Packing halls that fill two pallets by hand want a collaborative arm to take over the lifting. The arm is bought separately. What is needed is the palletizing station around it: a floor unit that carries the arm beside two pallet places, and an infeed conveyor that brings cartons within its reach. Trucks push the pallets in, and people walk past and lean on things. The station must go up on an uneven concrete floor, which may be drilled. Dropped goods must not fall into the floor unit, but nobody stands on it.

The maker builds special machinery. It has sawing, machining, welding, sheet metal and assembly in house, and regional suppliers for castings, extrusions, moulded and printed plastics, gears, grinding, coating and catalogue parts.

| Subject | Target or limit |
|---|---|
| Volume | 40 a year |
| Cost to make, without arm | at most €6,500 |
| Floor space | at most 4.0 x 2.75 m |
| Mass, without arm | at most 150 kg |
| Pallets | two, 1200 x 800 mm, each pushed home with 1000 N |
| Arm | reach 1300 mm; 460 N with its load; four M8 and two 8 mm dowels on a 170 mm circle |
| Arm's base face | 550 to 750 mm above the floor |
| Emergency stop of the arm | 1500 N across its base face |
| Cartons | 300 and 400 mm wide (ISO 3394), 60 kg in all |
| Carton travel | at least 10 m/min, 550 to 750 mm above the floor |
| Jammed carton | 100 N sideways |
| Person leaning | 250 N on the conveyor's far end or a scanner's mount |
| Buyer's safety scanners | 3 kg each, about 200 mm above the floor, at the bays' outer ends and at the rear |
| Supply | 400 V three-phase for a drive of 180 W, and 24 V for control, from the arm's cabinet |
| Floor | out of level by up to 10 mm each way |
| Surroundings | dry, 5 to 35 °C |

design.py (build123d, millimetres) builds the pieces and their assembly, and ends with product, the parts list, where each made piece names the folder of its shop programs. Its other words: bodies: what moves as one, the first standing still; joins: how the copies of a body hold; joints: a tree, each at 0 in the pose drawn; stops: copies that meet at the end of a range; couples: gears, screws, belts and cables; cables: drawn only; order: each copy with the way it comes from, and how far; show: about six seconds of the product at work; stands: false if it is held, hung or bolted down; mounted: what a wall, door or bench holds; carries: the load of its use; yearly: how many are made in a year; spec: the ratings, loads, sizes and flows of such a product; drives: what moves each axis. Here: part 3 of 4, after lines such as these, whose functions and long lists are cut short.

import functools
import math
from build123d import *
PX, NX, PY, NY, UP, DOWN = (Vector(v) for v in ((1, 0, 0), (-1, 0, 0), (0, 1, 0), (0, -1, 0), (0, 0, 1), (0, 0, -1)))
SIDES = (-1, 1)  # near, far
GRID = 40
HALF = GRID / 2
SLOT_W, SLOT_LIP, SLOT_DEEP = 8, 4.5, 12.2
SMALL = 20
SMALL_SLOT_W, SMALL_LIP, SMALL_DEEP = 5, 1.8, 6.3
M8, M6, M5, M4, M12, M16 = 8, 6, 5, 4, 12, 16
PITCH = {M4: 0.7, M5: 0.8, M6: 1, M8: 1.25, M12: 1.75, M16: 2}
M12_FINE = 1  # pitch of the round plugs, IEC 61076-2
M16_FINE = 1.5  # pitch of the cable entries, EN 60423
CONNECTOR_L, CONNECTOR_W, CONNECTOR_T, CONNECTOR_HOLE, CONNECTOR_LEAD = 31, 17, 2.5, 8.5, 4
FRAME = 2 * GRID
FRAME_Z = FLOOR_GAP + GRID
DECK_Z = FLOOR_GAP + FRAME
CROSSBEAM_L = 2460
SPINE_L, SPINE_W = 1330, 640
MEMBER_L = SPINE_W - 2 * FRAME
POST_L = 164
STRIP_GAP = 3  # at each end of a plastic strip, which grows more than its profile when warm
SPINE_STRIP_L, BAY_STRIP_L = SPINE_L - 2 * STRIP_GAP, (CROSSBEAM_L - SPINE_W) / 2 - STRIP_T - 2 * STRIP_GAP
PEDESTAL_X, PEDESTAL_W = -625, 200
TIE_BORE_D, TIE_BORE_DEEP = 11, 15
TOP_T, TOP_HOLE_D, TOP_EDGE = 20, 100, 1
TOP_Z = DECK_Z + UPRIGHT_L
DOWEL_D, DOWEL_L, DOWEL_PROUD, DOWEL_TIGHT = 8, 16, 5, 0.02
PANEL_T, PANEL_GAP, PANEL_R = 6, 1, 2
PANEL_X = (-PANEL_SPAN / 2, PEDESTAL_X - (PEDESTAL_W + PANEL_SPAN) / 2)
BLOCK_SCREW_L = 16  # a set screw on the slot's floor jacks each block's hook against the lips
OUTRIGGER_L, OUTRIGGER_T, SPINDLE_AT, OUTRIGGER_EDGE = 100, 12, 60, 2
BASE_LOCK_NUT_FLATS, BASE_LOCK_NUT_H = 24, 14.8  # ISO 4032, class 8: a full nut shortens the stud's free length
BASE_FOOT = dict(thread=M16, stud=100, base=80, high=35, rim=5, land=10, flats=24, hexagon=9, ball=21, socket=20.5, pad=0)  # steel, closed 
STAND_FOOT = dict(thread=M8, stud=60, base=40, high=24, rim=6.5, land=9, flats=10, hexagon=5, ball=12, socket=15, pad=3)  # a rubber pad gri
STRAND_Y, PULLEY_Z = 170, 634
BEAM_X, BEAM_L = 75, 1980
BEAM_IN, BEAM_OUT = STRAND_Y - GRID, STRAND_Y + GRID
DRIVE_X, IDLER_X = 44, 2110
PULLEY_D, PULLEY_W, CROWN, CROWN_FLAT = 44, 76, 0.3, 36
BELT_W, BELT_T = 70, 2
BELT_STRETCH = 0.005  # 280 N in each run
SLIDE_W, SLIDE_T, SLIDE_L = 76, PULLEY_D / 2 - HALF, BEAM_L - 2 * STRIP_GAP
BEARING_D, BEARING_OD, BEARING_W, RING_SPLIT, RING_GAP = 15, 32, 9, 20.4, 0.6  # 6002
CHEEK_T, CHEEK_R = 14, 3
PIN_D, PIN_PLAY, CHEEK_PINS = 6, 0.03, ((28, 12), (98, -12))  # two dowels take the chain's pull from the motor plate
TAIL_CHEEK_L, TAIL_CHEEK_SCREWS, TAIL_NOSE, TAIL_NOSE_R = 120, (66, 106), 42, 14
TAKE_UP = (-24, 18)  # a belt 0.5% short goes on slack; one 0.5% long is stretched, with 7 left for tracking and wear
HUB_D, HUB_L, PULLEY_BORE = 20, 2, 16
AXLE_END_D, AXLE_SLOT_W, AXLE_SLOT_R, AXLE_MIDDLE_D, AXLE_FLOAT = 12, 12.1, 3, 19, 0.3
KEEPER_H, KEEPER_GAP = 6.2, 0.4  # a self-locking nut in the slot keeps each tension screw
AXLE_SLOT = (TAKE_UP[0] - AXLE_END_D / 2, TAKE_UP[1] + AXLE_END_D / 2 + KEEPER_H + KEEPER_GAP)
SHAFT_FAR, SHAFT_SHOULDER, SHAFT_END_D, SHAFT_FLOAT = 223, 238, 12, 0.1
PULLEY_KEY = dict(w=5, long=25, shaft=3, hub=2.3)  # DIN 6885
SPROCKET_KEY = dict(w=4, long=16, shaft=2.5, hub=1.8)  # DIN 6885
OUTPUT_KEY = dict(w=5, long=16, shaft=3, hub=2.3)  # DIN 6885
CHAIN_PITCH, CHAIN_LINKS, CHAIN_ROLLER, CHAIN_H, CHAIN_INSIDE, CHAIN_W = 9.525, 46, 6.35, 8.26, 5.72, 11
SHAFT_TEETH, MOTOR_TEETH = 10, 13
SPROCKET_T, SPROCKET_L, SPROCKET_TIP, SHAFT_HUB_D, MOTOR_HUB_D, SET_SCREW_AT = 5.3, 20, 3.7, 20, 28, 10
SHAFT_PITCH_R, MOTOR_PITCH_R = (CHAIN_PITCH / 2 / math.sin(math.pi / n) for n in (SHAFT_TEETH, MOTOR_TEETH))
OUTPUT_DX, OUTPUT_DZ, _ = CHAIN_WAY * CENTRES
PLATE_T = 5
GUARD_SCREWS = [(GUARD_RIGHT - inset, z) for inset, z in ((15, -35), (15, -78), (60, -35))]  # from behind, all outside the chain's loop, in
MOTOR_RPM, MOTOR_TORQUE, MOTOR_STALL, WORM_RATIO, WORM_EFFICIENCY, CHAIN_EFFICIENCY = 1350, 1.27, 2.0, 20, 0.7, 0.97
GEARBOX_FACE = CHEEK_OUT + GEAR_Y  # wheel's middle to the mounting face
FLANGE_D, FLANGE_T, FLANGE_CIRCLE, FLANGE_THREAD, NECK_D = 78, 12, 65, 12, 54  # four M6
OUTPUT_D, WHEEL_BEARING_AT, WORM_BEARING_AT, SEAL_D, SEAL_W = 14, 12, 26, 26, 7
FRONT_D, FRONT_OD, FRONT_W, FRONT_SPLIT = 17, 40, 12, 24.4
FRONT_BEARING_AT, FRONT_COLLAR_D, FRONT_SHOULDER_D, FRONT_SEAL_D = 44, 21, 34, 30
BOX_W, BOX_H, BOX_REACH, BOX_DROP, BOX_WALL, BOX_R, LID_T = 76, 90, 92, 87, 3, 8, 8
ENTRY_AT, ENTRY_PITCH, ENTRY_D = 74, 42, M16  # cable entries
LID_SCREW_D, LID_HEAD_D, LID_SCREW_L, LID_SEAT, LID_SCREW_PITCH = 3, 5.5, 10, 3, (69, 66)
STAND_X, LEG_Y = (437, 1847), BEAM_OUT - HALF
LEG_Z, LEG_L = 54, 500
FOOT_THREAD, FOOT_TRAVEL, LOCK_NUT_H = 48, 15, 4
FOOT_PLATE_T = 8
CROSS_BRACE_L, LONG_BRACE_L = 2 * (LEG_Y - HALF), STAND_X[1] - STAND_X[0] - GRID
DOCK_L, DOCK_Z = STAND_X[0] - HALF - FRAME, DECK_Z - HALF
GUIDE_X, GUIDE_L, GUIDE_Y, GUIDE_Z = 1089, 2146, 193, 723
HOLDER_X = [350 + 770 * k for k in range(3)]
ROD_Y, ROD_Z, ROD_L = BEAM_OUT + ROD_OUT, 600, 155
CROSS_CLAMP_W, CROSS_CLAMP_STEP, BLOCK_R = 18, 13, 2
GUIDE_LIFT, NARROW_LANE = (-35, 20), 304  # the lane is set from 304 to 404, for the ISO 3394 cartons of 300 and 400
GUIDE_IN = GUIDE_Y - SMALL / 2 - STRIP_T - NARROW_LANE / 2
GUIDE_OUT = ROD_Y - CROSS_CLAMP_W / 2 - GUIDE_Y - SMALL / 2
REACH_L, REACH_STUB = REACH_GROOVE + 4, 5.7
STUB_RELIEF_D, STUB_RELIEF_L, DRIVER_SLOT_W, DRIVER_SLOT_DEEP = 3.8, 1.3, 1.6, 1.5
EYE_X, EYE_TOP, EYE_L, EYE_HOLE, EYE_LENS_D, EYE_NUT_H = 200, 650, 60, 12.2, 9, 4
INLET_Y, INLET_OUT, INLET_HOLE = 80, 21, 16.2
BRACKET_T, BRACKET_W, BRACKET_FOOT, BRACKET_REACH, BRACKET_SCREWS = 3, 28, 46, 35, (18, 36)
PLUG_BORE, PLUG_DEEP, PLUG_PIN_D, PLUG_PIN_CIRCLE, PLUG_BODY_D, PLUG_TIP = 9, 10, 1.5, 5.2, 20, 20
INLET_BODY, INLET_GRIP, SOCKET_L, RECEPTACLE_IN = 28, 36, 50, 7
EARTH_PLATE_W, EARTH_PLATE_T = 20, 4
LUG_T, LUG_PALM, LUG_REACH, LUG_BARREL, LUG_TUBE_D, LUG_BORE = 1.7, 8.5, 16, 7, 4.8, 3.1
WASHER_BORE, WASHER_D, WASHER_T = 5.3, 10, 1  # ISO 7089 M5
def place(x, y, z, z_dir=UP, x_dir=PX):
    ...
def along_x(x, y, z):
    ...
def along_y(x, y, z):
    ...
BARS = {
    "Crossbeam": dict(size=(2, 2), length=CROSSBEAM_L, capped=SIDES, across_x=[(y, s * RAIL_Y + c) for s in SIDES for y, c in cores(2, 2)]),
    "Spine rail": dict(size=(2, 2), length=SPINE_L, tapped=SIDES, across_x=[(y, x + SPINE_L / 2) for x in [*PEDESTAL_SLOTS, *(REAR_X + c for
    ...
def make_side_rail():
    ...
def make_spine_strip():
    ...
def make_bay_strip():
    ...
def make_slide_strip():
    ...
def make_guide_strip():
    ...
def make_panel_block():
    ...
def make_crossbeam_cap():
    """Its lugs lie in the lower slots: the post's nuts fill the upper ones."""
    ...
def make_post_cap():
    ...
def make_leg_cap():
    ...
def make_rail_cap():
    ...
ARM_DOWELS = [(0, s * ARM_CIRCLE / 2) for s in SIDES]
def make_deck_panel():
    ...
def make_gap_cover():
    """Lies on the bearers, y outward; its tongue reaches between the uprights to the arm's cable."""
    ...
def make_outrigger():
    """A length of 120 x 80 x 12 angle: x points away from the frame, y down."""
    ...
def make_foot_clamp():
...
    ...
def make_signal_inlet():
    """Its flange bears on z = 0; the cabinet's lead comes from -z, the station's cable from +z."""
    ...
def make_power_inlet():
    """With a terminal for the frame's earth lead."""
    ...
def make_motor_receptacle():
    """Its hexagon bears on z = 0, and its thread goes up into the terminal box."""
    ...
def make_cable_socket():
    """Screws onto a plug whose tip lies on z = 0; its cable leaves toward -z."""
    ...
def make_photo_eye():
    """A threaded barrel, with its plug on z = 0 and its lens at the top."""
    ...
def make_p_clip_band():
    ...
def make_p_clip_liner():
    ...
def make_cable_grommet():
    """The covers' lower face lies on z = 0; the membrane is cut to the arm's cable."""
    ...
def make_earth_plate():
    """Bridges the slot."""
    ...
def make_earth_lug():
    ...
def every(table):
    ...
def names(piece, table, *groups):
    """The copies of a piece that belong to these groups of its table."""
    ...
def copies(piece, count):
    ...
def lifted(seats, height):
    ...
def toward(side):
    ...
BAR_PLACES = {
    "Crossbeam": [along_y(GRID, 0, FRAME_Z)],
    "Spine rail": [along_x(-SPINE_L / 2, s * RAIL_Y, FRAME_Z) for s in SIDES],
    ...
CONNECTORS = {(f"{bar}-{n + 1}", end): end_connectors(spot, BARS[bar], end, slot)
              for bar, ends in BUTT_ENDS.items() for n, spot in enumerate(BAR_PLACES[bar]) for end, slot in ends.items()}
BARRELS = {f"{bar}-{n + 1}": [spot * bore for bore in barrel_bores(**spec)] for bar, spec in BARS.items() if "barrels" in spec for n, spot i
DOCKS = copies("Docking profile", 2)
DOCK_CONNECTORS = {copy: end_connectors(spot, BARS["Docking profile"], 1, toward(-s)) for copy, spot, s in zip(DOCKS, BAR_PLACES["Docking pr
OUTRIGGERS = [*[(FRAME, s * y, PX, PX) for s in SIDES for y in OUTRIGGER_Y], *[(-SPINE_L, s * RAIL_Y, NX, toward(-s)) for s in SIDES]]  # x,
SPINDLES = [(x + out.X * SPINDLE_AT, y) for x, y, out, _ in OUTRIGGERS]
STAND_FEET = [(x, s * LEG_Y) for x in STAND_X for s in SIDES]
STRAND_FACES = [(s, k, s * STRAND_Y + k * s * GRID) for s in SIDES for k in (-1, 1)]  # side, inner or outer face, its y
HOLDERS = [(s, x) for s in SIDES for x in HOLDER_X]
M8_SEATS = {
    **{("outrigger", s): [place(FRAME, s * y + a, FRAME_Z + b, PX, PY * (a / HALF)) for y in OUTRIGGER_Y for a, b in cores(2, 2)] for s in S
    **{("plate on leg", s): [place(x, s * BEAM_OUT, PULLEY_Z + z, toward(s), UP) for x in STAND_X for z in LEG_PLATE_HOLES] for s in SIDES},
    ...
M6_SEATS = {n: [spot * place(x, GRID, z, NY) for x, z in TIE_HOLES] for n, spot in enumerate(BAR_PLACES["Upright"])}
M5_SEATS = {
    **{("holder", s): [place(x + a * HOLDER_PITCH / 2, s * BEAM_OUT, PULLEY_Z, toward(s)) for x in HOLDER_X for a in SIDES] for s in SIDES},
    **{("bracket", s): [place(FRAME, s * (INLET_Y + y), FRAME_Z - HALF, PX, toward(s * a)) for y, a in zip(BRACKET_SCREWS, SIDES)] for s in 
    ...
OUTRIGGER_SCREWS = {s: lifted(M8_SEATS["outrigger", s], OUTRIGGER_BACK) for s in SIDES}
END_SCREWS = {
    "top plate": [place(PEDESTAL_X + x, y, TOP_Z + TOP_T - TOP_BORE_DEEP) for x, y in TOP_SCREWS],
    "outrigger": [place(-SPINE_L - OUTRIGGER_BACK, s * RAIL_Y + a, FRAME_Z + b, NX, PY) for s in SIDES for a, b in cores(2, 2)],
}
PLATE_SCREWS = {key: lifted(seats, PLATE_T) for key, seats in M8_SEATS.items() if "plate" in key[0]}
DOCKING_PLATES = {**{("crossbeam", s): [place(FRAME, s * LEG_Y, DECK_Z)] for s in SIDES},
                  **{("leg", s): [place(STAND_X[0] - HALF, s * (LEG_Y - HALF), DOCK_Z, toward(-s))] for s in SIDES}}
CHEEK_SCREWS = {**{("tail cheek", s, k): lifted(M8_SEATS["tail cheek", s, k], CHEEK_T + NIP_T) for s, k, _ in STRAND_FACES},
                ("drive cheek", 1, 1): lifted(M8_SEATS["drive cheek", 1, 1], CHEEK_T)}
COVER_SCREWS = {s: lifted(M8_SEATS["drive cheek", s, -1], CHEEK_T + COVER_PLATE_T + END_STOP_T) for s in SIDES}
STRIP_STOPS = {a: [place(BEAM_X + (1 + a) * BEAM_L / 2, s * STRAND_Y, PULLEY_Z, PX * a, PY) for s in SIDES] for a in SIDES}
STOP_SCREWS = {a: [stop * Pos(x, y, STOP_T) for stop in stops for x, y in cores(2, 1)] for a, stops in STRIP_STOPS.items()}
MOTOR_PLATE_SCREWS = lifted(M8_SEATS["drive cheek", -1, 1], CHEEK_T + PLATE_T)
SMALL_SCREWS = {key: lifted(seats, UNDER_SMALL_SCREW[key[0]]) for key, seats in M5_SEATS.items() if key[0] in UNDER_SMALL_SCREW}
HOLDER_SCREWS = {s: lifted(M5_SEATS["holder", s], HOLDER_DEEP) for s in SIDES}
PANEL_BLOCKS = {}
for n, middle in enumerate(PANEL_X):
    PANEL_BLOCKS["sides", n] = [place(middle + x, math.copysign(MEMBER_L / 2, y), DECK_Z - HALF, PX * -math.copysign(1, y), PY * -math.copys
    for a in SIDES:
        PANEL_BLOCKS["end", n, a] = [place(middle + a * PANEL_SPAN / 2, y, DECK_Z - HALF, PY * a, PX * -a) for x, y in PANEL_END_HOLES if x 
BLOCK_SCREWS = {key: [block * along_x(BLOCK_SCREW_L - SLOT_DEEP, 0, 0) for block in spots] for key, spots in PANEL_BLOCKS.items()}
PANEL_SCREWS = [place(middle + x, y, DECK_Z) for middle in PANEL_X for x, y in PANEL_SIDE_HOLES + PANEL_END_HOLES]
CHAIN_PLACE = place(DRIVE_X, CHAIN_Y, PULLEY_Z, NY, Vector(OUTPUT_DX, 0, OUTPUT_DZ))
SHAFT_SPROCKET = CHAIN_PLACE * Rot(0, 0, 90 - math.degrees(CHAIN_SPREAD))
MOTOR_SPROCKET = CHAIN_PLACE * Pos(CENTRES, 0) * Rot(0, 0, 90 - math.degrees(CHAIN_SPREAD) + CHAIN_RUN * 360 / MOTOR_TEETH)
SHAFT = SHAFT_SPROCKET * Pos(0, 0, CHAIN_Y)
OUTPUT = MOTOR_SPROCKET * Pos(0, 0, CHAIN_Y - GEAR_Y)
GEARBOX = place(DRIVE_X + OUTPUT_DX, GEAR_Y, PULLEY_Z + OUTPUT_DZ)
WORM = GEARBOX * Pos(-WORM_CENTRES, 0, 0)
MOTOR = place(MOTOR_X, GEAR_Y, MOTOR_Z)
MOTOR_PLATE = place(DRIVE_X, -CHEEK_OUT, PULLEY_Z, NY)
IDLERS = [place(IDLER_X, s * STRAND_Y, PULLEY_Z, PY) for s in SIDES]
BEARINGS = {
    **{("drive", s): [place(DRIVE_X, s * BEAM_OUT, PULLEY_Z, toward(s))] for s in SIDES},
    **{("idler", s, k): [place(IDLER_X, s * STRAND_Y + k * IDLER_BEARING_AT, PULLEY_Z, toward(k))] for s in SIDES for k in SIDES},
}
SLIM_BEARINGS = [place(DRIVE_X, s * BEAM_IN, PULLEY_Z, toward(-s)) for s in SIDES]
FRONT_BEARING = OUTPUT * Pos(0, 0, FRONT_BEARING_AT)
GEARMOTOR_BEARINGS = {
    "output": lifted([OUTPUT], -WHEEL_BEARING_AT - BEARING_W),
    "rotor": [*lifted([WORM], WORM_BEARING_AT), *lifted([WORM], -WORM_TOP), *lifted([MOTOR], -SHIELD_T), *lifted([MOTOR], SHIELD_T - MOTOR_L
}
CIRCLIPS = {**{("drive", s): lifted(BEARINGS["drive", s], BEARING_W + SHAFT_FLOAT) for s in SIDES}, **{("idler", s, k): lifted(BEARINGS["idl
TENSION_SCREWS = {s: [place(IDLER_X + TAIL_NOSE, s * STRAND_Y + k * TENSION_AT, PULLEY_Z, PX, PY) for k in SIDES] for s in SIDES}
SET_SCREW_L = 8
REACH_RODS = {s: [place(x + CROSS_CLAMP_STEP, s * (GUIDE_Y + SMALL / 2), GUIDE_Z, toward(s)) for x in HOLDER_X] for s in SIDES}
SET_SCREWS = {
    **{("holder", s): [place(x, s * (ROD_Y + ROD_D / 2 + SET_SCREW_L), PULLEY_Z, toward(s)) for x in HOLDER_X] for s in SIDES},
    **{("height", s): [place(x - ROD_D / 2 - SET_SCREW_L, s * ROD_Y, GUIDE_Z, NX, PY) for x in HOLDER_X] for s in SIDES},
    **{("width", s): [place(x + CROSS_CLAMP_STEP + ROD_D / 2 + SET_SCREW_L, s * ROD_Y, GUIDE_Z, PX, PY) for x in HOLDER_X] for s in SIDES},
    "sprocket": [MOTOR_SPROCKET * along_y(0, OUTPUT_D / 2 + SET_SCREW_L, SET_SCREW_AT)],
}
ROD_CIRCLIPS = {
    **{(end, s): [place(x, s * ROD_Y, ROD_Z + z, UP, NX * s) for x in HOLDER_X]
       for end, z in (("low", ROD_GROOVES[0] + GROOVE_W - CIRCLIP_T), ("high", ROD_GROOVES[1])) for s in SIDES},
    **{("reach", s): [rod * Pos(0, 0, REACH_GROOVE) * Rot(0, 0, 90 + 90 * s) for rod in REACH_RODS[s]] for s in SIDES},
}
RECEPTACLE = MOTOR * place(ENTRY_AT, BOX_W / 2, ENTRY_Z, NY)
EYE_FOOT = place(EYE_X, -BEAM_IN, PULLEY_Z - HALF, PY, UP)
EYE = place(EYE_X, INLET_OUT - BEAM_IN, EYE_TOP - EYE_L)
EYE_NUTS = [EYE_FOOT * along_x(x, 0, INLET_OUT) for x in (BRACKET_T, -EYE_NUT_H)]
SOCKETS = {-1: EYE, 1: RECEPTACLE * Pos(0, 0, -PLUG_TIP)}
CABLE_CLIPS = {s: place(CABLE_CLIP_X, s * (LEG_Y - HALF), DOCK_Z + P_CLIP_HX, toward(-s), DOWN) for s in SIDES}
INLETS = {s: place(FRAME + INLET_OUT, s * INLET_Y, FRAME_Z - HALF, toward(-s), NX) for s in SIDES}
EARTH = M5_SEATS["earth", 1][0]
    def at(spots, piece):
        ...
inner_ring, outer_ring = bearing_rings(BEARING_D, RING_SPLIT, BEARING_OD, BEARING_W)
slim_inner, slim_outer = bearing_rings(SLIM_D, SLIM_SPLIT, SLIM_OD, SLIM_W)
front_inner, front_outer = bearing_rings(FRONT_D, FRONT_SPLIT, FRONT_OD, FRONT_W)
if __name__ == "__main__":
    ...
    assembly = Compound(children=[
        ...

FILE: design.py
        *at([place(PEDESTAL_X + x, y, TOP_Z + TOP_T + DOWEL_PROUD - DOWEL_L) for x, y in ARM_DOWELS], dowel(DOWEL_D)),  # Dowel
        *at(every(END_SCREWS), cap_screw(M8, 25)),  # End screw
        *at(lifted(every(M6_SEATS), FRAME - TIE_BORE_DEEP), cap_screw(M6, 75)),  # Tie screw
        *at([place(x, 0, DECK_Z - PANEL_T) for x in PANEL_X], make_deck_panel()),  # Deck panel
        *at(every(PANEL_BLOCKS), make_panel_block()),  # Panel block
        *at(every(BLOCK_SCREWS), set_screw(M4, BLOCK_SCREW_L)),  # Block screw
        *at(PANEL_SCREWS, button_screw(M6, 16)),  # Panel screw
        *at([place(PEDESTAL_X, 0, DECK_Z, UP, PX * s) for s in SIDES], make_gap_cover()),  # Gap cover
        place(PEDESTAL_X, 0, DECK_Z) * make_cable_grommet(),  # Cable grommet-1
        *at([place(-SPINE_L / 2, s * SPINE_W / 2, DECK_Z - HALF, NX, UP * s) for s in SIDES], make_spine_strip()),  # Spine strip
        *at([place(0, s * ((CROSSBEAM_L - BAY_STRIP_L) / 2 - STRIP_GAP), DECK_Z - HALF, toward(s), DOWN * s) for s in SIDES], make_bay_strip()),  # Bay strip
        *at([place(GRID, s * CROSSBEAM_L / 2, FRAME_Z, toward(s), NX * s) for s in SIDES], make_crossbeam_cap()),  # Crossbeam cap
        *at(lifted(BAR_PLACES["Post"] + BAR_PLACES["Rear post"], POST_L / 2), make_post_cap()),  # Post cap
        *at([place(x, y, DECK_Z, out.cross(DOWN), out) for x, y, out, _ in OUTRIGGERS], make_outrigger()),  # Outrigger
        *at(every(OUTRIGGER_SCREWS), cap_screw(M8, 20)),  # Outrigger screw
        *at([place(x, y, 0) for x, y in SPINDLES], foot_stud(**BASE_FOOT)),  # Base foot stud
        *at([place(x, y, 0) for x, y in SPINDLES], foot_base(**BASE_FOOT)),  # Base foot plate
        *at([place(x, y, DECK_Z - OUTRIGGER_T, DOWN) for x, y in SPINDLES], hexagon(BASE_LOCK_NUT_FLATS, BASE_LOCK_NUT_H, BASE_FOOT["thread"])),  # Base lock nut
        *at([place(x, y, 0, UP, way) for (x, y), (*_, way) in zip(SPINDLES, OUTRIGGERS)], make_foot_clamp()),  # Foot clamp
        *at([place(x, y, LEG_Z + LEG_L) for x, y in STAND_FEET], make_leg_cap()),  # Leg cap
        *at([place(x, y, LEG_Z) for x, y in STAND_FEET], make_foot_plate()),  # Foot plate
        *at([place(x, y, LEG_Z - FOOT_PLATE_T, DOWN) for x, y in STAND_FEET], hexagon(13, LOCK_NUT_H, M8)),  # Stand lock nut
        *at([place(x, y, 0) for x, y in STAND_FEET], foot_stud(**STAND_FOOT)),  # Stand foot stud
        *at([place(x, y, 0) for x, y in STAND_FEET], foot_base(**STAND_FOOT)),  # Stand foot plate
        *at([place(x, s * BEAM_OUT, PULLEY_Z, toward(s), NX * s) for s in SIDES for x in STAND_X], make_leg_plate()),  # Leg plate
        *at(every(DOCKING_PLATES), make_docking_plate()),  # Docking plate
        *at(every(PLATE_SCREWS), button_screw(M8, 16)),  # Plate screw
        *at(lifted(every(DOCK_CONNECTORS), SLOT_LIP + CONNECTOR_T), cap_screw(M8, 20)),  # Docking screw
        *at([along_x(BEAM_X + SLIDE_L / 2, s * STRAND_Y, PULLEY_Z + HALF) for s in SIDES], make_slide_strip()),  # Slide strip
        *at(every(STRIP_STOPS), make_strip_stop()),  # Strip stop
        *at(every(STOP_SCREWS), button_screw(M8, 16)),  # Stop screw
        *at([place(DRIVE_X, s * BEAM_OUT, PULLEY_Z, toward(-s)) for s in SIDES], make_drive_cheek()),  # Drive cheek
        *at([place(DRIVE_X, s * BEAM_IN, PULLEY_Z, toward(s)) for s in SIDES], make_inner_cheek()),  # Inner cheek
        *at([place(IDLER_X, y, PULLEY_Z, toward(-s * k), NX) for s, k, y in STRAND_FACES], make_tail_cheek()),  # Tail cheek
        *at([place(IDLER_X, s * STRAND_Y, PULLEY_Z, UP, NX) for s in SIDES], make_nip_guard()),  # Nip guard
        *at(every(CHEEK_SCREWS), button_screw(M8, 25)),  # Cheek screw
        along_y(DRIVE_X, 0, PULLEY_Z) * make_shaft_cover(),  # Shaft cover-1
        *at([place(DRIVE_X, s * (BEAM_IN - CHEEK_T), PULLEY_Z, toward(-s)) for s in SIDES], make_cover_plate()),  # Cover plate
        *at(every(COVER_SCREWS), button_screw(M8, 35)),  # Cover screw
        place(DRIVE_X, 0, PULLEY_Z) * make_end_stop(),  # End stop-1
        SHAFT * make_drive_shaft(),  # Drive shaft-1
        *at([SHAFT * Pos(0, 0, -s * STRAND_Y) for s in SIDES], make_drive_pulley()),  # Drive pulley
        *at([SHAFT * key_seat(PULLEY_KEY, PULLEY_BORE, -s * STRAND_Y) for s in SIDES], parallel_key(**PULLEY_KEY)),  # Pulley key
        *at(IDLERS, make_idler_axle()),  # Idler axle
        *at(IDLERS, make_idler_pulley()),  # Idler pulley
        *at(every(BEARINGS), inner_ring),  # Bearing inner ring
        *at(every(BEARINGS), outer_ring),  # Bearing outer ring
        *at(SLIM_BEARINGS, slim_inner),  # Slim inner ring
        *at(SLIM_BEARINGS, slim_outer),  # Slim outer ring
        *at(every(CIRCLIPS), make_circlip()),  # Circlip
        *at(every(TENSION_SCREWS), make_tension_screw()),  # Tension screw
        *at([seat * place(0, 0, AXLE_SLOT[1] - KEEPER_GAP - TAIL_NOSE, DOWN) for seat in every(TENSION_SCREWS)], make_keeper_nut()),  # Keeper nut
        *at([place((DRIVE_X + IDLER_X) / 2, s * STRAND_Y, PULLEY_Z, PY) for s in SIDES], make_belt()),  # Belt
        MOTOR_PLATE * make_motor_plate(),  # Motor plate-1
        *at(MOTOR_PLATE_SCREWS, button_screw(M8, 30)),  # Motor plate screw
        *at([MOTOR_PLATE * Pos(x, y, PLATE_T - DOWEL_L) for x, y in PLATE_PINS], dowel(PIN_D)),  # Motor plate dowel
        *at([MOTOR_PLATE * Pos(OUTPUT_DX + x, OUTPUT_DZ + y, PLATE_T) for x, y in FLANGE_HOLES], button_screw(M6, 16)),  # Gearbox screw
        MOTOR_PLATE * Pos(0, 0, PLATE_T) * make_chain_guard(),  # Chain guard-1
        *at([MOTOR_PLATE * place(x, y, PLATE_T, DOWN) for x, y in GUARD_SCREWS], make_insert()),  # Guard insert
        *at([MOTOR_PLATE * place(x, y, 0, DOWN) for x, y in GUARD_SCREWS], button_screw(M5, 12)),  # Guard screw
        CHAIN_PLACE * make_chain(),  # Chain-1
        SHAFT_SPROCKET * sprocket(SHAFT_TEETH, SHAFT_PITCH_R, SHAFT_END_D, SHAFT_HUB_D, SPROCKET_KEY, M4),  # Shaft sprocket-1
        SHAFT * key_seat(*SHAFT_KEYS[-1]) * parallel_key(**SPROCKET_KEY),  # Sprocket key-1
        SHAFT_SPROCKET * along_y(0, SHAFT_END_D / 2 + M4, SET_SCREW_AT) * set_screw(M4, 4),  # Sprocket set screw-1
        MOTOR_SPROCKET * sprocket(MOTOR_TEETH, MOTOR_PITCH_R, OUTPUT_D, MOTOR_HUB_D, OUTPUT_KEY, M5),  # Motor sprocket-1
        OUTPUT * key_seat(OUTPUT_KEY, OUTPUT_D, OUTPUT_SHOULDER + SPROCKET_L / 2) * parallel_key(**OUTPUT_KEY),  # Output key-1
        GEARBOX * make_gearbox_housing(),  # Gearbox housing-1
        WORM * make_worm(),  # Worm-1
        OUTPUT * make_worm_wheel(),  # Worm wheel-1
        OUTPUT * make_output_shaft(),  # Output shaft-1
        WORM * place(0, 0, -WORM_TOP - 2, DOWN) * lip_seal(BEARING_D, SEAL_D),  # Lip seal-1
        OUTPUT * Pos(0, 0, GEARBOX_FACE - SEAL_W - 1) * lip_seal(FRONT_D, FRONT_SEAL_D),  # Front seal-1
        FRONT_BEARING * front_inner,  # Front inner ring-1

        FRONT_BEARING * front_outer,  # Front outer ring-1
        *at(every(GEARMOTOR_BEARINGS), inner_ring),  # Gearmotor inner ring
        *at(every(GEARMOTOR_BEARINGS), outer_ring),  # Gearmotor outer ring
        MOTOR * make_motor_housing(),  # Motor housing-1
        MOTOR * make_motor_stator(),  # Motor stator-1
        MOTOR * make_motor_winding(),  # Motor winding-1
        MOTOR * make_motor_rotor(),  # Motor rotor-1
        MOTOR * make_motor_fan(),  # Motor fan-1
        MOTOR * make_fan_cowl(),  # Fan cowl-1
        MOTOR * along_x(BOX_REACH, 0, -BOX_DROP) * make_terminal_lid(),  # Terminal lid-1
        *at([MOTOR * along_x(BOX_REACH + LID_SEAT, y, z - BOX_DROP) for y, z in LID_SCREWS], cap_screw(LID_SCREW_D, LID_SCREW_L)),  # Lid screw
        MOTOR * along_x(TERMINAL_X, 0, ENTRY_Z - STUD_PITCH / 2) * make_terminal_board(),  # Terminal board-1
        *at([MOTOR * place(ENTRY_AT, -BOX_W / 2, s * ENTRY_PITCH / 2 - BOX_DROP, NY) for s in SIDES], make_entry_plug()),  # Entry plug
        RECEPTACLE * make_motor_receptacle(),  # Motor receptacle-1
        SOCKETS[1] * make_cable_socket(),  # Motor socket-1
        *at([place(x, s * ROD_Y, PULLEY_Z, UP, PX * s) for s, x in HOLDERS], make_rod_holder()),  # Rod holder
        *at(every(HOLDER_SCREWS), button_screw(M5, 45)),  # Holder screw
        *at([place(x, s * ROD_Y, ROD_Z) for s, x in HOLDERS], make_upright_rod()),  # Upright rod
        *at([place(x, s * ROD_Y, GUIDE_Z, DOWN * s) for s, x in HOLDERS], make_cross_clamp()),  # Cross clamp
        *at(every(REACH_RODS), make_reach_rod()),  # Reach rod
        *at(every(SET_SCREWS), set_screw(M5, SET_SCREW_L)),  # Set screw
        *at(every(ROD_CIRCLIPS), make_rod_circlip()),  # Rod circlip
        *at([along_x(GUIDE_X, s * GUIDE_Y, GUIDE_Z) for s in SIDES], make_side_rail()),  # Side rail
        *at([place(GUIDE_X, s * (GUIDE_Y - SMALL / 2), GUIDE_Z, PX * s, UP) for s in SIDES], make_guide_strip()),  # Guide strip
        *at([place(GUIDE_X + a * GUIDE_L / 2, s * GUIDE_Y, GUIDE_Z, PX * a, PY) for s in SIDES for a in SIDES], make_rail_cap()),  # Rail cap
        EYE_FOOT * make_eye_bracket(),  # Eye bracket-1
        EYE * make_photo_eye(),  # Photo-eye-1
        *at(EYE_NUTS, hexagon(17, EYE_NUT_H, M12)),  # Eye nut
        SOCKETS[-1] * make_cable_socket(),  # Eye socket-1
        *at([place(FRAME, s * INLET_Y, FRAME_Z - HALF, PX, toward(s)) for s in SIDES], make_inlet_bracket()),  # Inlet bracket
        INLETS[-1] * make_signal_inlet(),  # Signal inlet-1
        INLETS[1] * make_power_inlet(),  # Power inlet-1
        *at([inlet * place(0, 0, -BRACKET_T, DOWN) for inlet in INLETS.values()], hexagon(19, 3, ENTRY_D)),  # Inlet nut
        EARTH * make_earth_plate(),  # Earth plate-1
        EARTH * Pos(0, 0, EARTH_PLATE_T) * make_earth_lug(),  # Earth lug-1
        EARTH * Pos(0, 0, EARTH_PLATE_T + LUG_T) * ring(WASHER_BORE, WASHER_D, WASHER_T),  # Earth washer-1
        EARTH * Pos(0, 0, EARTH_PLATE_T + LUG_T + WASHER_T) * cap_screw(M5, 16),  # Earth screw-1
        *at(CABLE_CLIPS.values(), make_p_clip_band()),  # P-clip band
        *at(CABLE_CLIPS.values(), make_p_clip_liner()),  # P-clip liner
        *at(every(SMALL_SCREWS), button_screw(M5, 12)),  # Small screw
        *at(lifted(every(M8_SEATS), -SLOT_LIP), slot_nut(M8)),  # Slot nut M8
        *at(lifted(every(M6_SEATS), -SLOT_LIP), slot_nut(M6)),  # Slot nut M6
        *at(lifted(every(M5_SEATS), -SLOT_LIP), slot_nut(M5)),  # Slot nut M5
        *at(lifted(every(REACH_RODS), -SMALL_LIP), make_small_slot_nut()),  # Rail nut
    ])


# ================================================================ the product
EXTRUDED, MILLED, STEEL, ROD_STEEL = "aluminium 6063-T6", "aluminium 6061-T6", "mild steel S235", "alloy steel 42CrMo4"  # the rods' bar is bought quenched and tempered
ANODISED, GREY_PAINT = "#c3c6d2 anodised aluminium", "#b4b4b2 paint"
BLACK_PLASTIC, BLACK_PAINT, MOTOR_GREY = "#3a3a3a plastic", "#3a3a3a paint", "#808080 paint"
GEARMOTOR = "worm gearmotor, gearbox size 30, 20:1, output flange with outboard bearing, motor IEC 63, 0.18 kW, 1350 rpm, 230/400 V, 0.62 A, IP55"
POWER_PLUG, SIGNAL_PLUG, NICKELLED = "M12 S-coded, 3 + PE, 630 V, 12 A, IP67", "M12 A-coded, 4 pins, 24 V, 4 A, IP67", "brass, nickel plated"
CLIP_UNIT = "P-clip 7 mm, band 12 wide, rubber-lined steel, M5"
BELT_L = (2 * (IDLER_X - DRIVE_X) + math.pi * (PULLEY_D + BELT_T)) * (1 - BELT_STRETCH)
SHAFT_RPM = MOTOR_RPM / WORM_RATIO * MOTOR_TEETH / SHAFT_TEETH
SHAFT_TORQUE = MOTOR_TORQUE * WORM_RATIO * WORM_EFFICIENCY * CHAIN_EFFICIENCY * SHAFT_TEETH / MOTOR_TEETH
SIDE_NAME = {-1: "near", 1: "far"}


def made(pieces, material, finish, **more):
    return {name: {"folder": name.lower().replace(" ", "_"), "material": material, "finish": finish, **more} for name in pieces}


def bought(name, material, finish, grams, *threads):
    return {"bought": name, "material": material, "finish": finish, "grams": grams, **({"threads": list(threads)} if threads else {})}


def thread(male, d, start, end, pitch=None):
    return {"male": male, "d": d, "pitch": pitch or PITCH[d], "from": list(start), "to": list(end)}


def slot_nut_entry(slot, d, grams, top=1.2, low=-6.4):
    return bought(f"T-slot nut for profile, slot {slot}, M{d}, drop-in with ball, ESD type that bites through the anodising, steel", "mild steel", "zinc steel", grams, thread(False, d, (0, 0, top), (0, 0, low)))


def foot_entries(name, spec, kind, material, finish, grams):
    unit = f"levelling foot M{spec['thread']} x {spec['stud']}, base {spec['base']}, {kind}"
    return {f"{name} stud": bought(unit, "zinc steel", "zinc steel", grams[0], thread(True, spec["thread"], (0, 0, spec["high"]), (0, 0, spec["high"] + spec["stud"]))),
            f"{name} plate": bought(unit, material, finish, grams[1])}


def plug_thread(male, start, long=PLUG_DEEP):
    return thread(male, M12, (0, 0, start), (0, 0, start + long), M12_FINE)


def entry_thread(male, start, end):
    return thread(male, ENTRY_D, start, end, M16_FINE)


INLET_THREAD = entry_thread(True, (0, 0, 0), (0, 0, PLUG_DEEP + 1 - PLUG_TIP))
GEARMOTOR_PIECES = {
    "Gearbox housing": bought(GEARMOTOR, "aluminium", MOTOR_GREY, 1000, *[thread(False, M6, (x, -GEARBOX_FACE, z), (x, FLANGE_THREAD - GEARBOX_FACE, z)) for x, z in FLANGE_HOLES]),
    "Worm": bought(GEARMOTOR, "hardened steel", "steel", 105),
    "Worm wheel": bought(GEARMOTOR, "phosphor bronze", "bronze", 160),
    "Output shaft": bought(GEARMOTOR, "steel C45", "steel", 240),
    "Lip seal": bought(GEARMOTOR, "rubber NBR", "black rubber", 4),
    "Front seal": bought(GEARMOTOR, "rubber NBR", "black rubber", 5),
    "Front inner ring": bought(GEARMOTOR, "bearing steel", "steel", 22),
    "Front outer ring": bought(GEARMOTOR, "bearing steel", "steel", 43),
    "Gearmotor inner ring": bought(GEARMOTOR, "bearing steel", "steel", 10),
    "Gearmotor outer ring": bought(GEARMOTOR, "bearing steel", "steel", 20),
    "Motor housing": bought(GEARMOTOR, "aluminium", MOTOR_GREY, 900, entry_thread(False, *[(ENTRY_AT, BOX_W / 2 - deep, ENTRY_Z) for deep in (0, 2 * BOX_WALL)])),
    "Motor stator": bought(GEARMOTOR, "electrical steel", "dark steel", 1700),
    "Motor winding": bought(GEARMOTOR, "copper", "copper", 550),
    "Motor rotor": bought(GEARMOTOR, "steel", "steel", 1100),
    "Motor fan": bought(GEARMOTOR, "PP", "black plastic", 35),
    "Fan cowl": bought(GEARMOTOR, "mild steel", MOTOR_GREY, 130),
    "Terminal lid": bought(GEARMOTOR, "aluminium", MOTOR_GREY, 70),
    "Lid screw": bought(GEARMOTOR, "zinc steel", "zinc steel", 0.9),
    "Terminal board": bought(GEARMOTOR, "bakelite and brass", "brass", 25),
    "Entry plug": bought(GEARMOTOR, "pa6", "light grey plastic", 2),
}
GEARMOTOR_COPIES = [copy for piece in GEARMOTOR_PIECES for copy in copies(piece, {"Lid screw": 4, "Entry plug": 2, "Gearmotor inner ring": 5, "Gearmotor outer ring": 5}.get(piece, 1))]

PIECES = {
    **made([*BARS, "Side rail", "Panel block"], EXTRUDED, ANODISED),
    **made(["Leg"], EXTRUDED, ANODISED, threads=[thread(False, M8, (0, 0, -LEG_L / 2), (0, 0, FOOT_THREAD - LEG_L / 2))]),
    **made(["Spine strip", "Bay strip", "Slide strip", "Guide strip"], "HDPE", BLACK_PLASTIC),
    **made(["Crossbeam cap", "Post cap", "Leg cap", "Rail cap", "Chain guard"], "PA12", BLACK_PLASTIC),
    **made(["Top plate", "Docking plate", "Drive cheek", "Inner cheek", "Tail cheek", "Rod holder", "Cross clamp", "Drive pulley", "Idler pulley"], MILLED, ANODISED),
    **made(["Foot clamp", "Foot plate"], MILLED, BLACK_PAINT),
    **made(["Deck panel"], "phenolic laminate", "#ececec plastic"),
    **made(["Outrigger"], STEEL, GREY_PAINT, threads=[thread(False, BASE_FOOT["thread"], (SPINDLE_AT, 0, 0), (SPINDLE_AT, OUTRIGGER_T, 0))]),
    **made(["Leg plate", "Gap cover"], STEEL, GREY_PAINT),
    **made(["Motor plate", "Cover plate", "Shaft cover", "End stop"], STEEL, BLACK_PAINT),
    **made(["Strip stop", "Nip guard", "Inlet bracket", "Eye bracket"], STEEL, "zinc steel"),
    **made(["Drive shaft"], "steel C45", "steel"),
    **made(["Idler axle"], "steel C45", "steel", threads=[thread(False, M5, *[(a * AXLE_END_D / 2, 0, s * TENSION_AT) for a in SIDES]) for s in SIDES]),
    **made(["Upright rod"], ROD_STEEL, "zinc steel"),
    **made(["Reach rod"], ROD_STEEL, "zinc steel", threads=[thread(True, M5, (0, 0, -REACH_STUB), (0, 0, -STUB_RELIEF_L))]),
    **GEARMOTOR_PIECES,
    **foot_entries("Base foot", BASE_FOOT, "all steel, stud of class 8.8, swaged ball joint, 20 kN in compression, 5 kN in tension and across", "mild steel", BLACK_PAINT, (230, 380)),
    **foot_entries("Stand foot", STAND_FOOT, "ball joint, rubber pad, 200 kg", "pa6", BLACK_PLASTIC, (32, 12)),
    "Belt": bought(f"flat conveyor belt, coated polyester fabric, {BELT_W} x {BELT_T}, endless, {BELT_L:.0f} long", "polyurethane belt", "#464644 rubber", 690),
    "Chain": bought(f"roller chain 06B-1, simplex, {CHAIN_LINKS} pitches", "steel", "steel", 180),
    "Shaft sprocket": bought("sprocket 06B-1, 10 teeth, bore 12, keyway 4", "steel C45", "steel", 45, thread(False, M4, (0, SHAFT_HUB_D / 2, SET_SCREW_AT), (0, SHAFT_END_D / 2, SET_SCREW_AT))),
    "Motor sprocket": bought("sprocket 06B-1, 13 teeth, bore 14, keyway 5", "steel C45", "steel", 95, thread(False, M5, (0, MOTOR_HUB_D / 2, SET_SCREW_AT), (0, OUTPUT_D / 2, SET_SCREW_AT))),
    "Pulley key": bought("parallel key DIN6885 A 5 x 5 x 25, steel C45", "steel C45", "bright steel", 4.7),
    "Sprocket key": bought("parallel key DIN6885 A 4 x 4 x 16, steel C45", "steel C45", "bright steel", 1.9),
    "Output key": bought("parallel key DIN6885 A 5 x 5 x 16, steel C45", "steel C45", "bright steel", 2.9),
    "Circlip": {**bought("shaft circlip DIN 471 15 x 1, groove 14.3 x 1.1", "spring steel", "blackened spring steel", 0.7), "flexible": True},
    "Rod circlip": {**bought("shaft circlip DIN 471 10 x 1, groove 9.6 x 1.1", "spring steel", "zinc steel", 0.43), "flexible": True},
    "Connector plate": bought("standard fastening plate for profile, slot 8, with locating tab, ESD type that bites through the anodising", "mild steel", "zinc steel", 10),
    "Barrel": bought("barrel of a universal fastener for profile, slot 8, bore 20 x 16, for M8, ESD type", "stainless steel 304", "steel", 17),
    "Slot nut M8": slot_nut_entry(8, M8, 12.6),
    "Slot nut M6": slot_nut_entry(8, M6, 13.8),
    "Slot nut M5": slot_nut_entry(8, M5, 14.3),
    "Rail nut": slot_nut_entry(5, M5, 2.2, 0.8, -3.7),
    "Photo-eye": bought("photoelectric sensor M12 x 1, diffuse with background suppression, range 50 mm, 24 V, 20 mA, PNP, with M12 plug", NICKELLED, "nickel", 25, plug_thread(True, 0, EYE_L)),
    "Eye nut": bought("lock nut M12 x 1, brass", NICKELLED, "nickel", 4, plug_thread(False, 0, EYE_NUT_H)),
    "Eye socket": bought(f"cable socket {SIGNAL_PLUG}, with cable grip", NICKELLED, "nickel", 40, plug_thread(False, 0, PLUG_DEEP - 1)),
    "Motor socket": bought(f"cable socket {POWER_PLUG}, with cable grip", NICKELLED, "nickel", 40, plug_thread(False, 0, PLUG_DEEP - 1)),
    "Motor receptacle": bought(f"panel plug {POWER_PLUG}, with leads, thread M16 x 1.5", NICKELLED, "nickel", 25,
                               entry_thread(True, (0, 0, 0), (0, 0, RECEPTACLE_IN)), plug_thread(True, -PLUG_TIP)),
    "Signal inlet": bought(f"panel plug {SIGNAL_PLUG}, with cable grip", NICKELLED, "nickel", 45, INLET_THREAD),
    "Power inlet": bought(f"panel plug {POWER_PLUG}, with cable grip and earth terminal for 4 mm2", NICKELLED, "nickel", 50, INLET_THREAD),
    "Inlet nut": bought("lock nut M16 x 1.5, brass", NICKELLED, "nickel", 3, entry_thread(False, (0, 0, 0), (0, 0, 3))),
    "Earth plate": bought("toothed earthing plate for profile, slot 8, M5", "stainless steel 304", "steel", 12),
    "Earth lug": bought("bare ring terminal 4 mm2, M5", "copper, tinned", "tin", 1.5),
    "P-clip band": bought(CLIP_UNIT, "zinc steel", "zinc steel", 4.7),
    "P-clip liner": {**bought(CLIP_UNIT, "rubber", "black rubber", 0.8), "flexible": True},
    "Cable grommet": {**bought("membrane grommet, slit, for a hole of 25 in 3 mm sheet, cables up to 20 mm", "rubber", "black rubber", 3.4), "flexible": True},
    "Panel screw": {"bought": "ISO7380 M6x16", "finish": "blackened steel"},
    **{name: {"bought": size, "finish": "zinc steel"} for name, size in {
        "Connector screw": "ISO7380 M8x20", "End screw": "ISO4762 M8x25", "Tie screw": "ISO4762 M6x75", "Outrigger screw": "ISO4762 M8x20", "Plate screw": "ISO7380 M8x16",
        "Cheek screw": "ISO7380 M8x25", "Motor plate screw": "ISO7380 M8x30", "Gearbox screw": "ISO7380 M6x16", "Tension screw": "ISO4017 M5x70", "Holder screw": "ISO7380 M5x45",
        "Guard screw": "ISO7380 M5x12", "Small screw": "ISO7380 M5x12", "Set screw": "ISO4026 M5x8", "Base lock nut": "ISO4032 M16", "Stand lock nut": "ISO4035 M8",
        "Keeper nut": "ISO7040 M5", "Stop screw": "ISO7380 M8x16", "Cover screw": "ISO7380 M8x35", "Barrel screw": "ISO7380 M8x50", "Block screw": "ISO4026 M4x16",
        "Docking screw": "ISO4762 M8x20", "Earth screw": "ISO4762 M5x16", "Earth washer": "ISO7089 M5"}.items()},
    **{name: {"bought": size} for name, size in {
        "Sprocket set screw": "ISO4026 M4x4", "Guard insert": "INSERT M5x8", "Dowel": "ISO2338 8x16", "Motor plate dowel": "ISO2338 6x16",
        "Bearing inner ring": "BEARING 6002", "Bearing outer ring": "BEARING 6002", "Slim inner ring": "BEARING 6903", "Slim outer ring": "BEARING 6903"}.items()},
}


def one(piece, side):
    """The near or the far copy of a pair."""
    return f"{piece}-{SIDES.index(side) + 1}"


def rings(ring_name, *groups):
    return names(f"Bearing {ring_name} ring", BEARINGS, *groups)


def tail_cheek(side, face):
    return f"Tail cheek-{[f[:2] for f in STRAND_FACES].index((side, face)) + 1}"


def on_rail(piece, side):
    return names(piece, REACH_RODS, side)


# ---- what moves
DRIVE_BEARINGS = [("drive", s) for s in SIDES]
BODIES = {
    "frame": ["Crossbeam-1"],
    "drive shaft": ["Drive shaft-1", *copies("Drive pulley", 2), *copies("Pulley key", 2), "Shaft sprocket-1", "Sprocket key-1", "Sprocket set screw-1",
                    *rings("inner", *DRIVE_BEARINGS), *copies("Slim inner ring", 2), *names("Circlip", CIRCLIPS, *DRIVE_BEARINGS)],
    "gearmotor output": ["Output shaft-1", "Worm wheel-1", "Motor sprocket-1", "Output key-1", *names("Set screw", SET_SCREWS, "sprocket"),
                         "Front inner ring-1", *names("Gearmotor inner ring", GEARMOTOR_BEARINGS, "output")],
    "rotor": ["Motor rotor-1", "Motor fan-1", "Worm-1", *names("Gearmotor inner ring", GEARMOTOR_BEARINGS, "rotor")],
}
JOINTS = [
    {"name": "belt drive", "type": "hinge", "on": "frame", "moves": "drive shaft", "at": [DRIVE_X, 0, PULLEY_Z], "axis": NY},
    {"name": "gearmotor output", "type": "hinge", "on": "frame", "moves": "gearmotor output", "at": GEARBOX.position, "axis": NY},
    {"name": "rotor", "type": "hinge", "on": "frame", "moves": "rotor", "at": MOTOR.position, "axis": UP},
]
COUPLES = [
    {"follows": "gearmotor output", "drive": "belt drive", "between": ["Motor sprocket-1", "Shaft sprocket-1"], "belt": "Chain-1"},
    {"follows": "rotor", "drive": "gearmotor output", "ratio": WORM_RATIO, "between": ["Worm-1", "Worm wheel-1"], "unit": True},
]
STOPS = []
for s in SIDES:
    n, both = SIDE_NAME[s], [("idler", s, k) for k in SIDES]
    BODIES[f"{n} axle"] = [one("Idler axle", s), *rings("inner", *both), *names("Circlip", CIRCLIPS, *both)]
    BODIES[f"{n} idler"] = [one("Idler pulley", s), *rings("outer", *both)]
    BODIES[f"{n} clamps"] = [*on_rail("Cross clamp", s), *names("Set screw", SET_SCREWS, ("height", s), ("width", s))]
    BODIES[f"{n} rail"] = [one("Side rail", s), one("Guide strip", s), *copies("Rail cap", 4)[s + 1:s + 3], *on_rail("Reach rod", s), *on_rail("Rail nut", s),
                           *names("Rod circlip", ROD_CIRCLIPS, ("reach", s))]
    tension, keepers, clamp = names("Tension screw", TENSION_SCREWS, s), names("Keeper nut", TENSION_SCREWS, s), on_rail("Cross clamp", s)[0]
    JOINTS += [
        {"name": f"{n} take-up", "type": "slide", "on": "frame", "moves": f"{n} axle", "at": [IDLER_X, s * STRAND_Y, PULLEY_Z], "axis": PX, "range": TAKE_UP},
        {"name": f"{n} idler", "type": "hinge", "on": f"{n} axle", "moves": f"{n} idler", "at": [IDLER_X, s * STRAND_Y, PULLEY_Z], "axis": NY},
        {"name": f"{n} rail height", "type": "slide", "on": "frame", "moves": f"{n} clamps", "at": [HOLDER_X[0], s * ROD_Y, GUIDE_Z], "axis": UP, "range": GUIDE_LIFT,
         "holds_by": [names("Set screw", SET_SCREWS, ("height", s))[0], on_rail("Upright rod", s)[0]]},
        {"name": f"{n} rail width", "type": "slide", "on": f"{n} clamps", "moves": f"{n} rail", "at": [HOLDER_X[0] + CROSS_CLAMP_STEP, s * ROD_Y, GUIDE_Z], "axis": toward(-s),
         "range": [-GUIDE_OUT, GUIDE_IN], "holds_by": [names("Set screw", SET_SCREWS, ("width", s))[0], on_rail("Reach rod", s)[0]]},
    ]
    COUPLES.append({"follows": f"{n} idler", "drive": "belt drive", "between": [one("Idler pulley", s), one("Drive pulley", s)], "belt": one("Belt", s)})
    for k, (screw, spot) in enumerate(zip(tension, TENSION_SCREWS[s]), 1):
        BODIES[f"{n} tension screw {k}"] = [screw, keepers[k - 1]]
        JOINTS.append({"name": f"{n} tension screw {k}", "type": "hinge", "on": "frame", "moves": f"{n} tension screw {k}", "at": spot.position, "axis": NX,
                       "range": [end * 360 / PITCH[M5] for end in TAKE_UP]})
    COUPLES += [{"follows": f"{n} take-up", "drive": f"{n} tension screw 1", "ratio": PITCH[M5] / 360, "between": [one("Idler axle", s), tension[0]]},
                {"follows": f"{n} tension screw 2", "drive": f"{n} take-up", "ratio": 360 / PITCH[M5], "between": [tension[1], one("Idler axle", s)]}]
    STOPS += [*[{"joint": f"{n} take-up", "at": end, "between": [one("Idler axle", s), stop]} for end, stop in zip(TAKE_UP, (tail_cheek(s, 1), keepers[0]))],
              *[{"joint": f"{n} rail height", "at": end, "between": [clamp, names("Rod circlip", ROD_CIRCLIPS, (clip, s))[0]]} for end, clip in zip(GUIDE_LIFT, ("low", "high"))],
              {"joint": f"{n} rail width", "at": -GUIDE_OUT, "between": [one("Side rail", s), clamp]},
              {"joint": f"{n} rail width", "at": GUIDE_IN, "between": [names("Rod circlip", ROD_CIRCLIPS, ("reach", s))[0], clamp]}]


def levelling_foot(kind, k, spot, d, seat, lock_travel, first=()):
    foot, lock, stud, nut = f"{kind.lower()} foot {k}", f"{kind.lower()} foot lock {k}", f"{kind} foot stud-{k}", f"{kind} lock nut-{k}"
    turns, lock_turns = (travel * 360 / PITCH[d] for travel in (FOOT_TRAVEL, lock_travel))
    screw = {"type": "screw", "at": spot, "axis": UP, "pitch": PITCH[d]}
    BODIES[foot], BODIES[lock] = [stud, f"{kind} foot plate-{k}"], [nut]
    JOINTS.extend([{"name": foot, **screw, "on": "frame", "moves": foot, "range": [-turns, turns], "after": {**dict(first), lock: -turns}, "holds_by": [nut, seat]},
                   {"name": lock, **screw, "on": foot, "moves": lock, "range": [-lock_turns, 0]}])
    STOPS.extend([{"joint": lock, "at": -lock_turns, "between": [nut, stud]}, {"joint": lock, "at": 0, "between": [nut, seat]}])


for k, (x, y) in enumerate(STAND_FEET, 1):
    levelling_foot("Stand", k, [x, y, LEG_Z], M8, f"Foot plate-{k}", LEG_Z - FOOT_PLATE_T - LOCK_NUT_H - STAND_FOOT["high"])
for k, ((x, y), (*_, way)) in enumerate(zip(SPINDLES, OUTRIGGERS), 1):
    # A clamp slides over its foot once the frame is level; an anchor, which is chosen on site to suit the floor, then holds it
    clamp, off = f"foot clamp {k}", BASE_FOOT["base"]
    BODIES[clamp] = [f"Foot clamp-{k}"]
    JOINTS.append({"name": clamp, "type": "slide", "on": "frame", "moves": clamp, "at": [x, y, 0], "axis": way, "range": [0, off], "comes_out": True})
    STOPS.append({"joint": clamp, "at": 0, "between": [f"Foot clamp-{k}", f"Base foot plate-{k}"]})
    levelling_foot("Base", k, [x, y, DECK_Z], BASE_FOOT["thread"], f"Outrigger-{k}", DECK_Z - OUTRIGGER_T - BASE_LOCK_NUT_H - BASE_FOOT["high"], first={clamp: off})

JOINS = [
    *[[pin, "Top plate-1", "press"] for pin in copies("Dowel", 2)],
    *[[pin, one("Drive cheek", -1), "press"] for pin in copies("Motor plate dowel", 2)],
    *[[insert, "Chain guard-1", "press"] for insert in copies("Guard insert", 3)],  # the knurled inserts are melted in
    *[[cap, "Crossbeam-1", "snap"] for cap in copies("Crossbeam cap", 2)],
    *[[cap, post, "snap"] for cap, post in zip(copies("Post cap", 3), [*copies("Post", 2), "Rear post-1"])],
    *[[cap, leg, "snap"] for cap, leg in zip(copies("Leg cap", 4), copies("Leg", 4))],
    *[[cap, f"Side rail-{k // 2 + 1}", "snap"] for k, cap in enumerate(copies("Rail cap", 4))],
    *[[one(strip, s), one(profile, s), "snap"] for s in SIDES for strip, profile in (("Spine strip", "Spine rail"), ("Slide strip", "Strand beam"), ("Guide strip", "Side rail"))],
    *[[strip, "Crossbeam-1", "snap"] for strip in copies("Bay strip", 2)],
    *[[inner, "Drive shaft-1", "press"] for inner in rings("inner", *DRIVE_BEARINGS) + copies("Slim inner ring", 2)],
    *[[*rings("outer", ("idler", s, k)), one("Idler pulley", s), "press"] for s in SIDES for k in SIDES],
]


# ---- order of assembly
def put(what, way=None, travel=60, **more):
    return {"put": [what] if isinstance(what, str) else list(what), **({"from": way, "travel": travel} if way else {}), **more}


def group(name, *steps):
    return {"group": name, "steps": list(steps)}


def with_connectors(copy, *steps):
    """A bar with its connectors screwed in loosely, ready to slide into a slot."""
    ends = [(key, Plane(seats[0]).z_dir) for key, seats in CONNECTORS.items() if key[0] == copy]
    return group(copy, put(copy), *steps, *[put(names(piece, CONNECTORS, key), way, 30) for key, way in ends for piece in ("Connector plate", "Connector screw")])


def with_barrels(copy):
    """An upright, a post or a docking profile with its barrels, each put in from the side with its screw."""
    pairs = zip(names("Barrel", BARRELS, copy), names("Barrel screw", BARRELS, copy), BARRELS[copy])
    return group(copy, put(copy), *[step for barrel, screw, spot in pairs for step in (group(barrel, put(barrel), put(screw, Plane(spot).y_dir)), put(f"@{barrel}", Plane(spot).z_dir, 25))])


def blocks(key, way, travel):
    """Panel blocks slide into a slot, and are locked at their places."""
    spots = zip(names("Block screw", BLOCK_SCREWS, key), BLOCK_SCREWS[key])
    return [put(names("Panel block", PANEL_BLOCKS, key), way, travel), *[put(screw, Plane(spot).z_dir, 20) for screw, spot in spots]]


def plate_screws(side, *groups):
    return names("Plate screw", PLATE_SCREWS, *[(group_name, side) for group_name in groups])


def small_nuts(*groups):
    return names("Slot nut M5", M5_SEATS, *groups)


def nuts(*groups):
    return names("Slot nut M8", M8_SEATS, *groups)


def bearing(key):
    return rings("inner", key) + rings("outer", key)


SHAFT_KEY_WAY, OUTPUT_KEY_WAY = Plane(SHAFT).x_dir, Plane(OUTPUT).x_dir
ORDER = [
    # pedestal
    *[with_barrels(copy) for copy in BARRELS],
    *[with_connectors(one("Bearer", a), *blocks(("end", (1 - a) // 2, -a), PY, MEMBER_L),
                      *[step for s, upright in zip(SIDES, copies("Upright", 4)[a + 1:]) for step in (put(nuts(("under", upright)), toward(s), MEMBER_L / 2), put(f"@{upright}", UP), put(small_nuts(("gap", a, s)), toward(s), MEMBER_L / 2))]) for a in SIDES],
    *[group(tie, put(tie), put(copies("Slot nut M6", 8)[k::2], PX, PEDESTAL_W)) for k, tie in enumerate(copies("Pedestal tie", 2))],
    group("pedestal", put("@Bearer-1"), *[put(f"@{tie}", PX, PEDESTAL_W) for tie in copies("Pedestal tie", 2)],
          *[put(names("Tie screw", M6_SEATS, n), toward(s), 90) for n, s in zip((0, 1), SIDES)], put("@Bearer-2", PX, PEDESTAL_W),
          *[put(names("Tie screw", M6_SEATS, n), toward(s), 90) for n, s in zip((2, 3), SIDES)],
          put("Top plate-1", UP), put(names("End screw", END_SCREWS, "top plate"), UP), put(copies("Dowel", 2), UP)),
    # floor frame, on trestles until all feet are in
    *[with_connectors(copy) for copy in copies("Spine rail", 2)],
    with_connectors("Rear member-1", put(nuts(("under", "Rear post-1")), PY, MEMBER_L), put("@Rear post-1", UP), *blocks(("end", 1, -1), PY, MEMBER_L)),
    put("Crossbeam-1"),
    *blocks(("end", 0, 1), PY, CROSSBEAM_L),
    put(small_nuts(("bracket", -1), ("bracket", 1), ("earth", 1)), PY, CROSSBEAM_L),
    *[step for s in SIDES for step in (put(names("Connector plate", CONNECTORS | DOCK_CONNECTORS, one("Docking profile", s)), toward(s), CROSSBEAM_L / 2),
                                       put(nuts(("plate on crossbeam", s), ("outrigger", s), ("under", one("Post", s))), toward(s), CROSSBEAM_L / 2),
                                       put("@" + one("Spine rail", s), toward(s), CROSSBEAM_L / 2), put("@" + one("Post", s), UP))],
    *blocks(("sides", 0), NX, SPINE_L),
    put("@pedestal", NX, SPINE_L),
    *blocks(("sides", 1), NX, SPINE_L),
    put("@Rear member-1", NX, 3 * GRID),
    put(copies("Outrigger", 4), PX), put(copies("Outrigger screw", 16), PX, 110),
    put(copies("Outrigger", 6)[4:], NX), put(names("End screw", END_SCREWS, "outrigger"), NX, 110),
    *[step for k in range(1, 7) for step in (group(f"base foot {k}", put([f"Base foot stud-{k}", f"Base foot plate-{k}"]), put(f"Base lock nut-{k}", UP)), put(f"@base foot {k}", DOWN, 120))],
    *[step for s in SIDES for step in (put(one("Spine strip", s), toward(s), 20), put(one("Bay strip", s), NX, 20), put(one("Crossbeam cap", s), toward(s), 20))],
    put(copies("Post cap", 3), UP, 20),
    put(copies("Inlet bracket", 2), PX), put(names("Small screw", SMALL_SCREWS, ("bracket", -1), ("bracket", 1)), PX),
    *[step for s, inlet in zip(SIDES, ("Signal inlet-1", "Power inlet-1")) for step in (put(inlet, toward(-s), 30), put(one("Inlet nut", s), toward(s), 30))],
    *[put(f"Earth {piece}-1", PX) for piece in ("plate", "lug", "washer", "screw")],
    # conveyor
    *[with_connectors(copy) for copy in copies("Cross member", 3)],
    *[group(one("Idler pulley", s), put(one("Idler pulley", s)), put(bearing(("idler", s, -1)), NY, 20), put(one("Idler axle", s), PY, 120), put(bearing(("idler", s, 1)), PY, 40),
            *[put(names("Circlip", CIRCLIPS, ("idler", s, k)), toward(k), 30) for k in SIDES]) for s in SIDES],
    group("shaft cover", put("Shaft cover-1"), *[put(one("Cover plate", s), toward(s), 20) for s in SIDES]),

    group("drive head", put("Drive shaft-1"), put("@shaft cover", PY, 400),
          *[step for s in SIDES for step in (put(one("Inner cheek", s), toward(s), 160), put([one("Slim inner ring", s), one("Slim outer ring", s)], toward(s), 150),
                                             put(one("Pulley key", s), SHAFT_KEY_WAY, 20), put(one("Drive pulley", s), toward(s), 150), put(bearing(("drive", s)), toward(s)),
                                             put(names("Circlip", CIRCLIPS, ("drive", s)), toward(s)), put(one("Drive cheek", s), toward(s)))],
          put(copies("Motor plate dowel", 2), NY, 20)),
    group("guard", put("Chain guard-1"), put(copies("Guard insert", 3), PY, 20)),
    group("gearmotor", put(GEARMOTOR_COPIES), put("Motor receptacle-1", PY, 30)),
    group("conveyor", put("Strand beam-1"), *[put(f"@{copy}", PX, BEAM_L) for copy in copies("Cross member", 3)], put("Strand beam-2", PX, BEAM_L),
          put(nuts(*[("drive cheek", s, -1) for s in SIDES]) + small_nuts(("eye", -1)), NX, 200),
          put(nuts(*[("drive cheek", s, 1) for s in SIDES], *[("plate on beam", s) for s in SIDES]) + small_nuts(("holder", -1), ("holder", 1)), NX, BEAM_L),
          put(nuts(*[("tail cheek", s, k) for s, k, _ in STRAND_FACES]), PX, 200),
          *[put(strip, UP, 20) for strip in copies("Slide strip", 2)],
          *[put(names(piece, table, a), PX * a, 30) for a in SIDES for piece, table in (("Strip stop", STRIP_STOPS), ("Stop screw", STOP_SCREWS))],
          put("@drive head", NX, 100), put(names("Cheek screw", CHEEK_SCREWS, ("drive cheek", 1, 1)), PY, 40), put("End stop-1", UP),
          *[step for s in SIDES for step in (put(names("Cover screw", COVER_SCREWS, s), toward(-s), 40), put(tail_cheek(s, -1), toward(-s), 30), put("@" + one("Idler pulley", s), toward(s), 100),
                                             put(one("Belt", s), toward(s), 150),  # with the idler slid back; a spare belt is spliced in place
                                             put(tail_cheek(s, 1), toward(s), 30), put(one("Nip guard", s), DOWN),
                                             *[put(names("Cheek screw", CHEEK_SCREWS, ("tail cheek", s, k)), toward(s * k), 40) for k in SIDES])],
          *[put(copies("Keeper nut", 4)[n::2], toward(k), 20) for n, k in enumerate(SIDES)], put(copies("Tension screw", 4), PX, 80),
          put("Motor plate-1", NY), put(copies("Motor plate screw", 2), NY), put("@gearmotor", PY), put(copies("Gearbox screw", 4), NY),
          put("Sprocket key-1", SHAFT_KEY_WAY, 20), put("Output key-1", OUTPUT_KEY_WAY, 20), put(["Shaft sprocket-1", "Motor sprocket-1"], NY, 30),
          put("Sprocket set screw-1", Plane(SHAFT).y_dir, 15), put(names("Set screw", SET_SCREWS, "sprocket"), Plane(OUTPUT).y_dir, 15),  # both set screws with thread lock
          put("Chain-1", in_place="opened"), put("@guard", NY), put(copies("Guard screw", 3), PY, 30),
          put("Eye bracket-1", PY), put(names("Small screw", SMALL_SCREWS, ("eye", -1)), PY),
          group("photo-eye", put("Photo-eye-1"), put("Eye nut-1", UP)), put("@photo-eye", UP), put("Eye nut-2", DOWN, 30)),
    # stand
    *[with_connectors(copy) for copy in ["Long brace-1", *copies("Cross brace", 2)]],
    *[group(f"stand foot {k}", put([f"Stand foot stud-{k}", f"Stand foot plate-{k}"]), put(f"Stand lock nut-{k}", UP), put(f"Foot plate-{k}", UP)) for k in range(1, 5)],
    *[group(f"{SIDE_NAME[s]} dock", put("@" + one("Docking profile", s)), put(nuts(("plate on dock's side", s)), PX), put(small_nuts(("cable clip", s)), NX, DOCK_L),
            put([one("P-clip band", s), one("P-clip liner", s)], toward(-s)), put(names("Small screw", SMALL_SCREWS, ("cable clip", s)), toward(-s))) for s in SIDES],
    group("stand", put("@Long brace-1"), *[put(f"@{copy}", PY, CROSS_BRACE_L) for copy in copies("Cross brace", 2)], put(copies("Leg", 4), UP, LEG_L),
          put(nuts(*[("plate on leg's foot", s) for s in SIDES], *[("under", dock) for dock in DOCKS]), DOWN), *[put(f"@stand foot {k}", DOWN) for k in range(1, 5)],
          *[step for s in SIDES for step in (put(f"@{SIDE_NAME[s]} dock", NX), put(nuts(("plate on dock's top", s)), NX),  # the barrels' screws are tightened along the open slots
                                             put(names("Docking plate", DOCKING_PLATES, ("leg", s)), toward(-s)), put(plate_screws(s, "plate on dock's side", "plate on leg's foot"), toward(-s)))],
          put(nuts(("plate on leg", -1), ("plate on leg", 1)), UP, 200), put(copies("Leg cap", 4), UP, 20),
          *[step for s in SIDES for step in (put(copies("Leg plate", 4)[s + 1:s + 3], toward(s)), put(plate_screws(s, "plate on leg"), toward(s)))]),
    put("@stand", PX, 100),  # levelled on its own feet until the docking profiles lie flush with the crossbeam
    put(copies("Docking screw", 2), NX, 110),
    *[step for s in SIDES for step in (put(names("Docking plate", DOCKING_PLATES, ("crossbeam", s)), UP), put(plate_screws(s, "plate on crossbeam", "plate on dock's top"), UP))],
    put(copies("Deck panel", 2), UP, 600), put(copies("Panel screw", 16), UP, 30),
    put("Gap cover-1", NY, 150), put("Cable grommet-1", PY), put("Gap cover-2", PY, 150),  # taken off again to lay the arm's cable
    put(names("Small screw", SMALL_SCREWS, *[("gap", a, s) for a in SIDES for s in SIDES]), UP, 30),
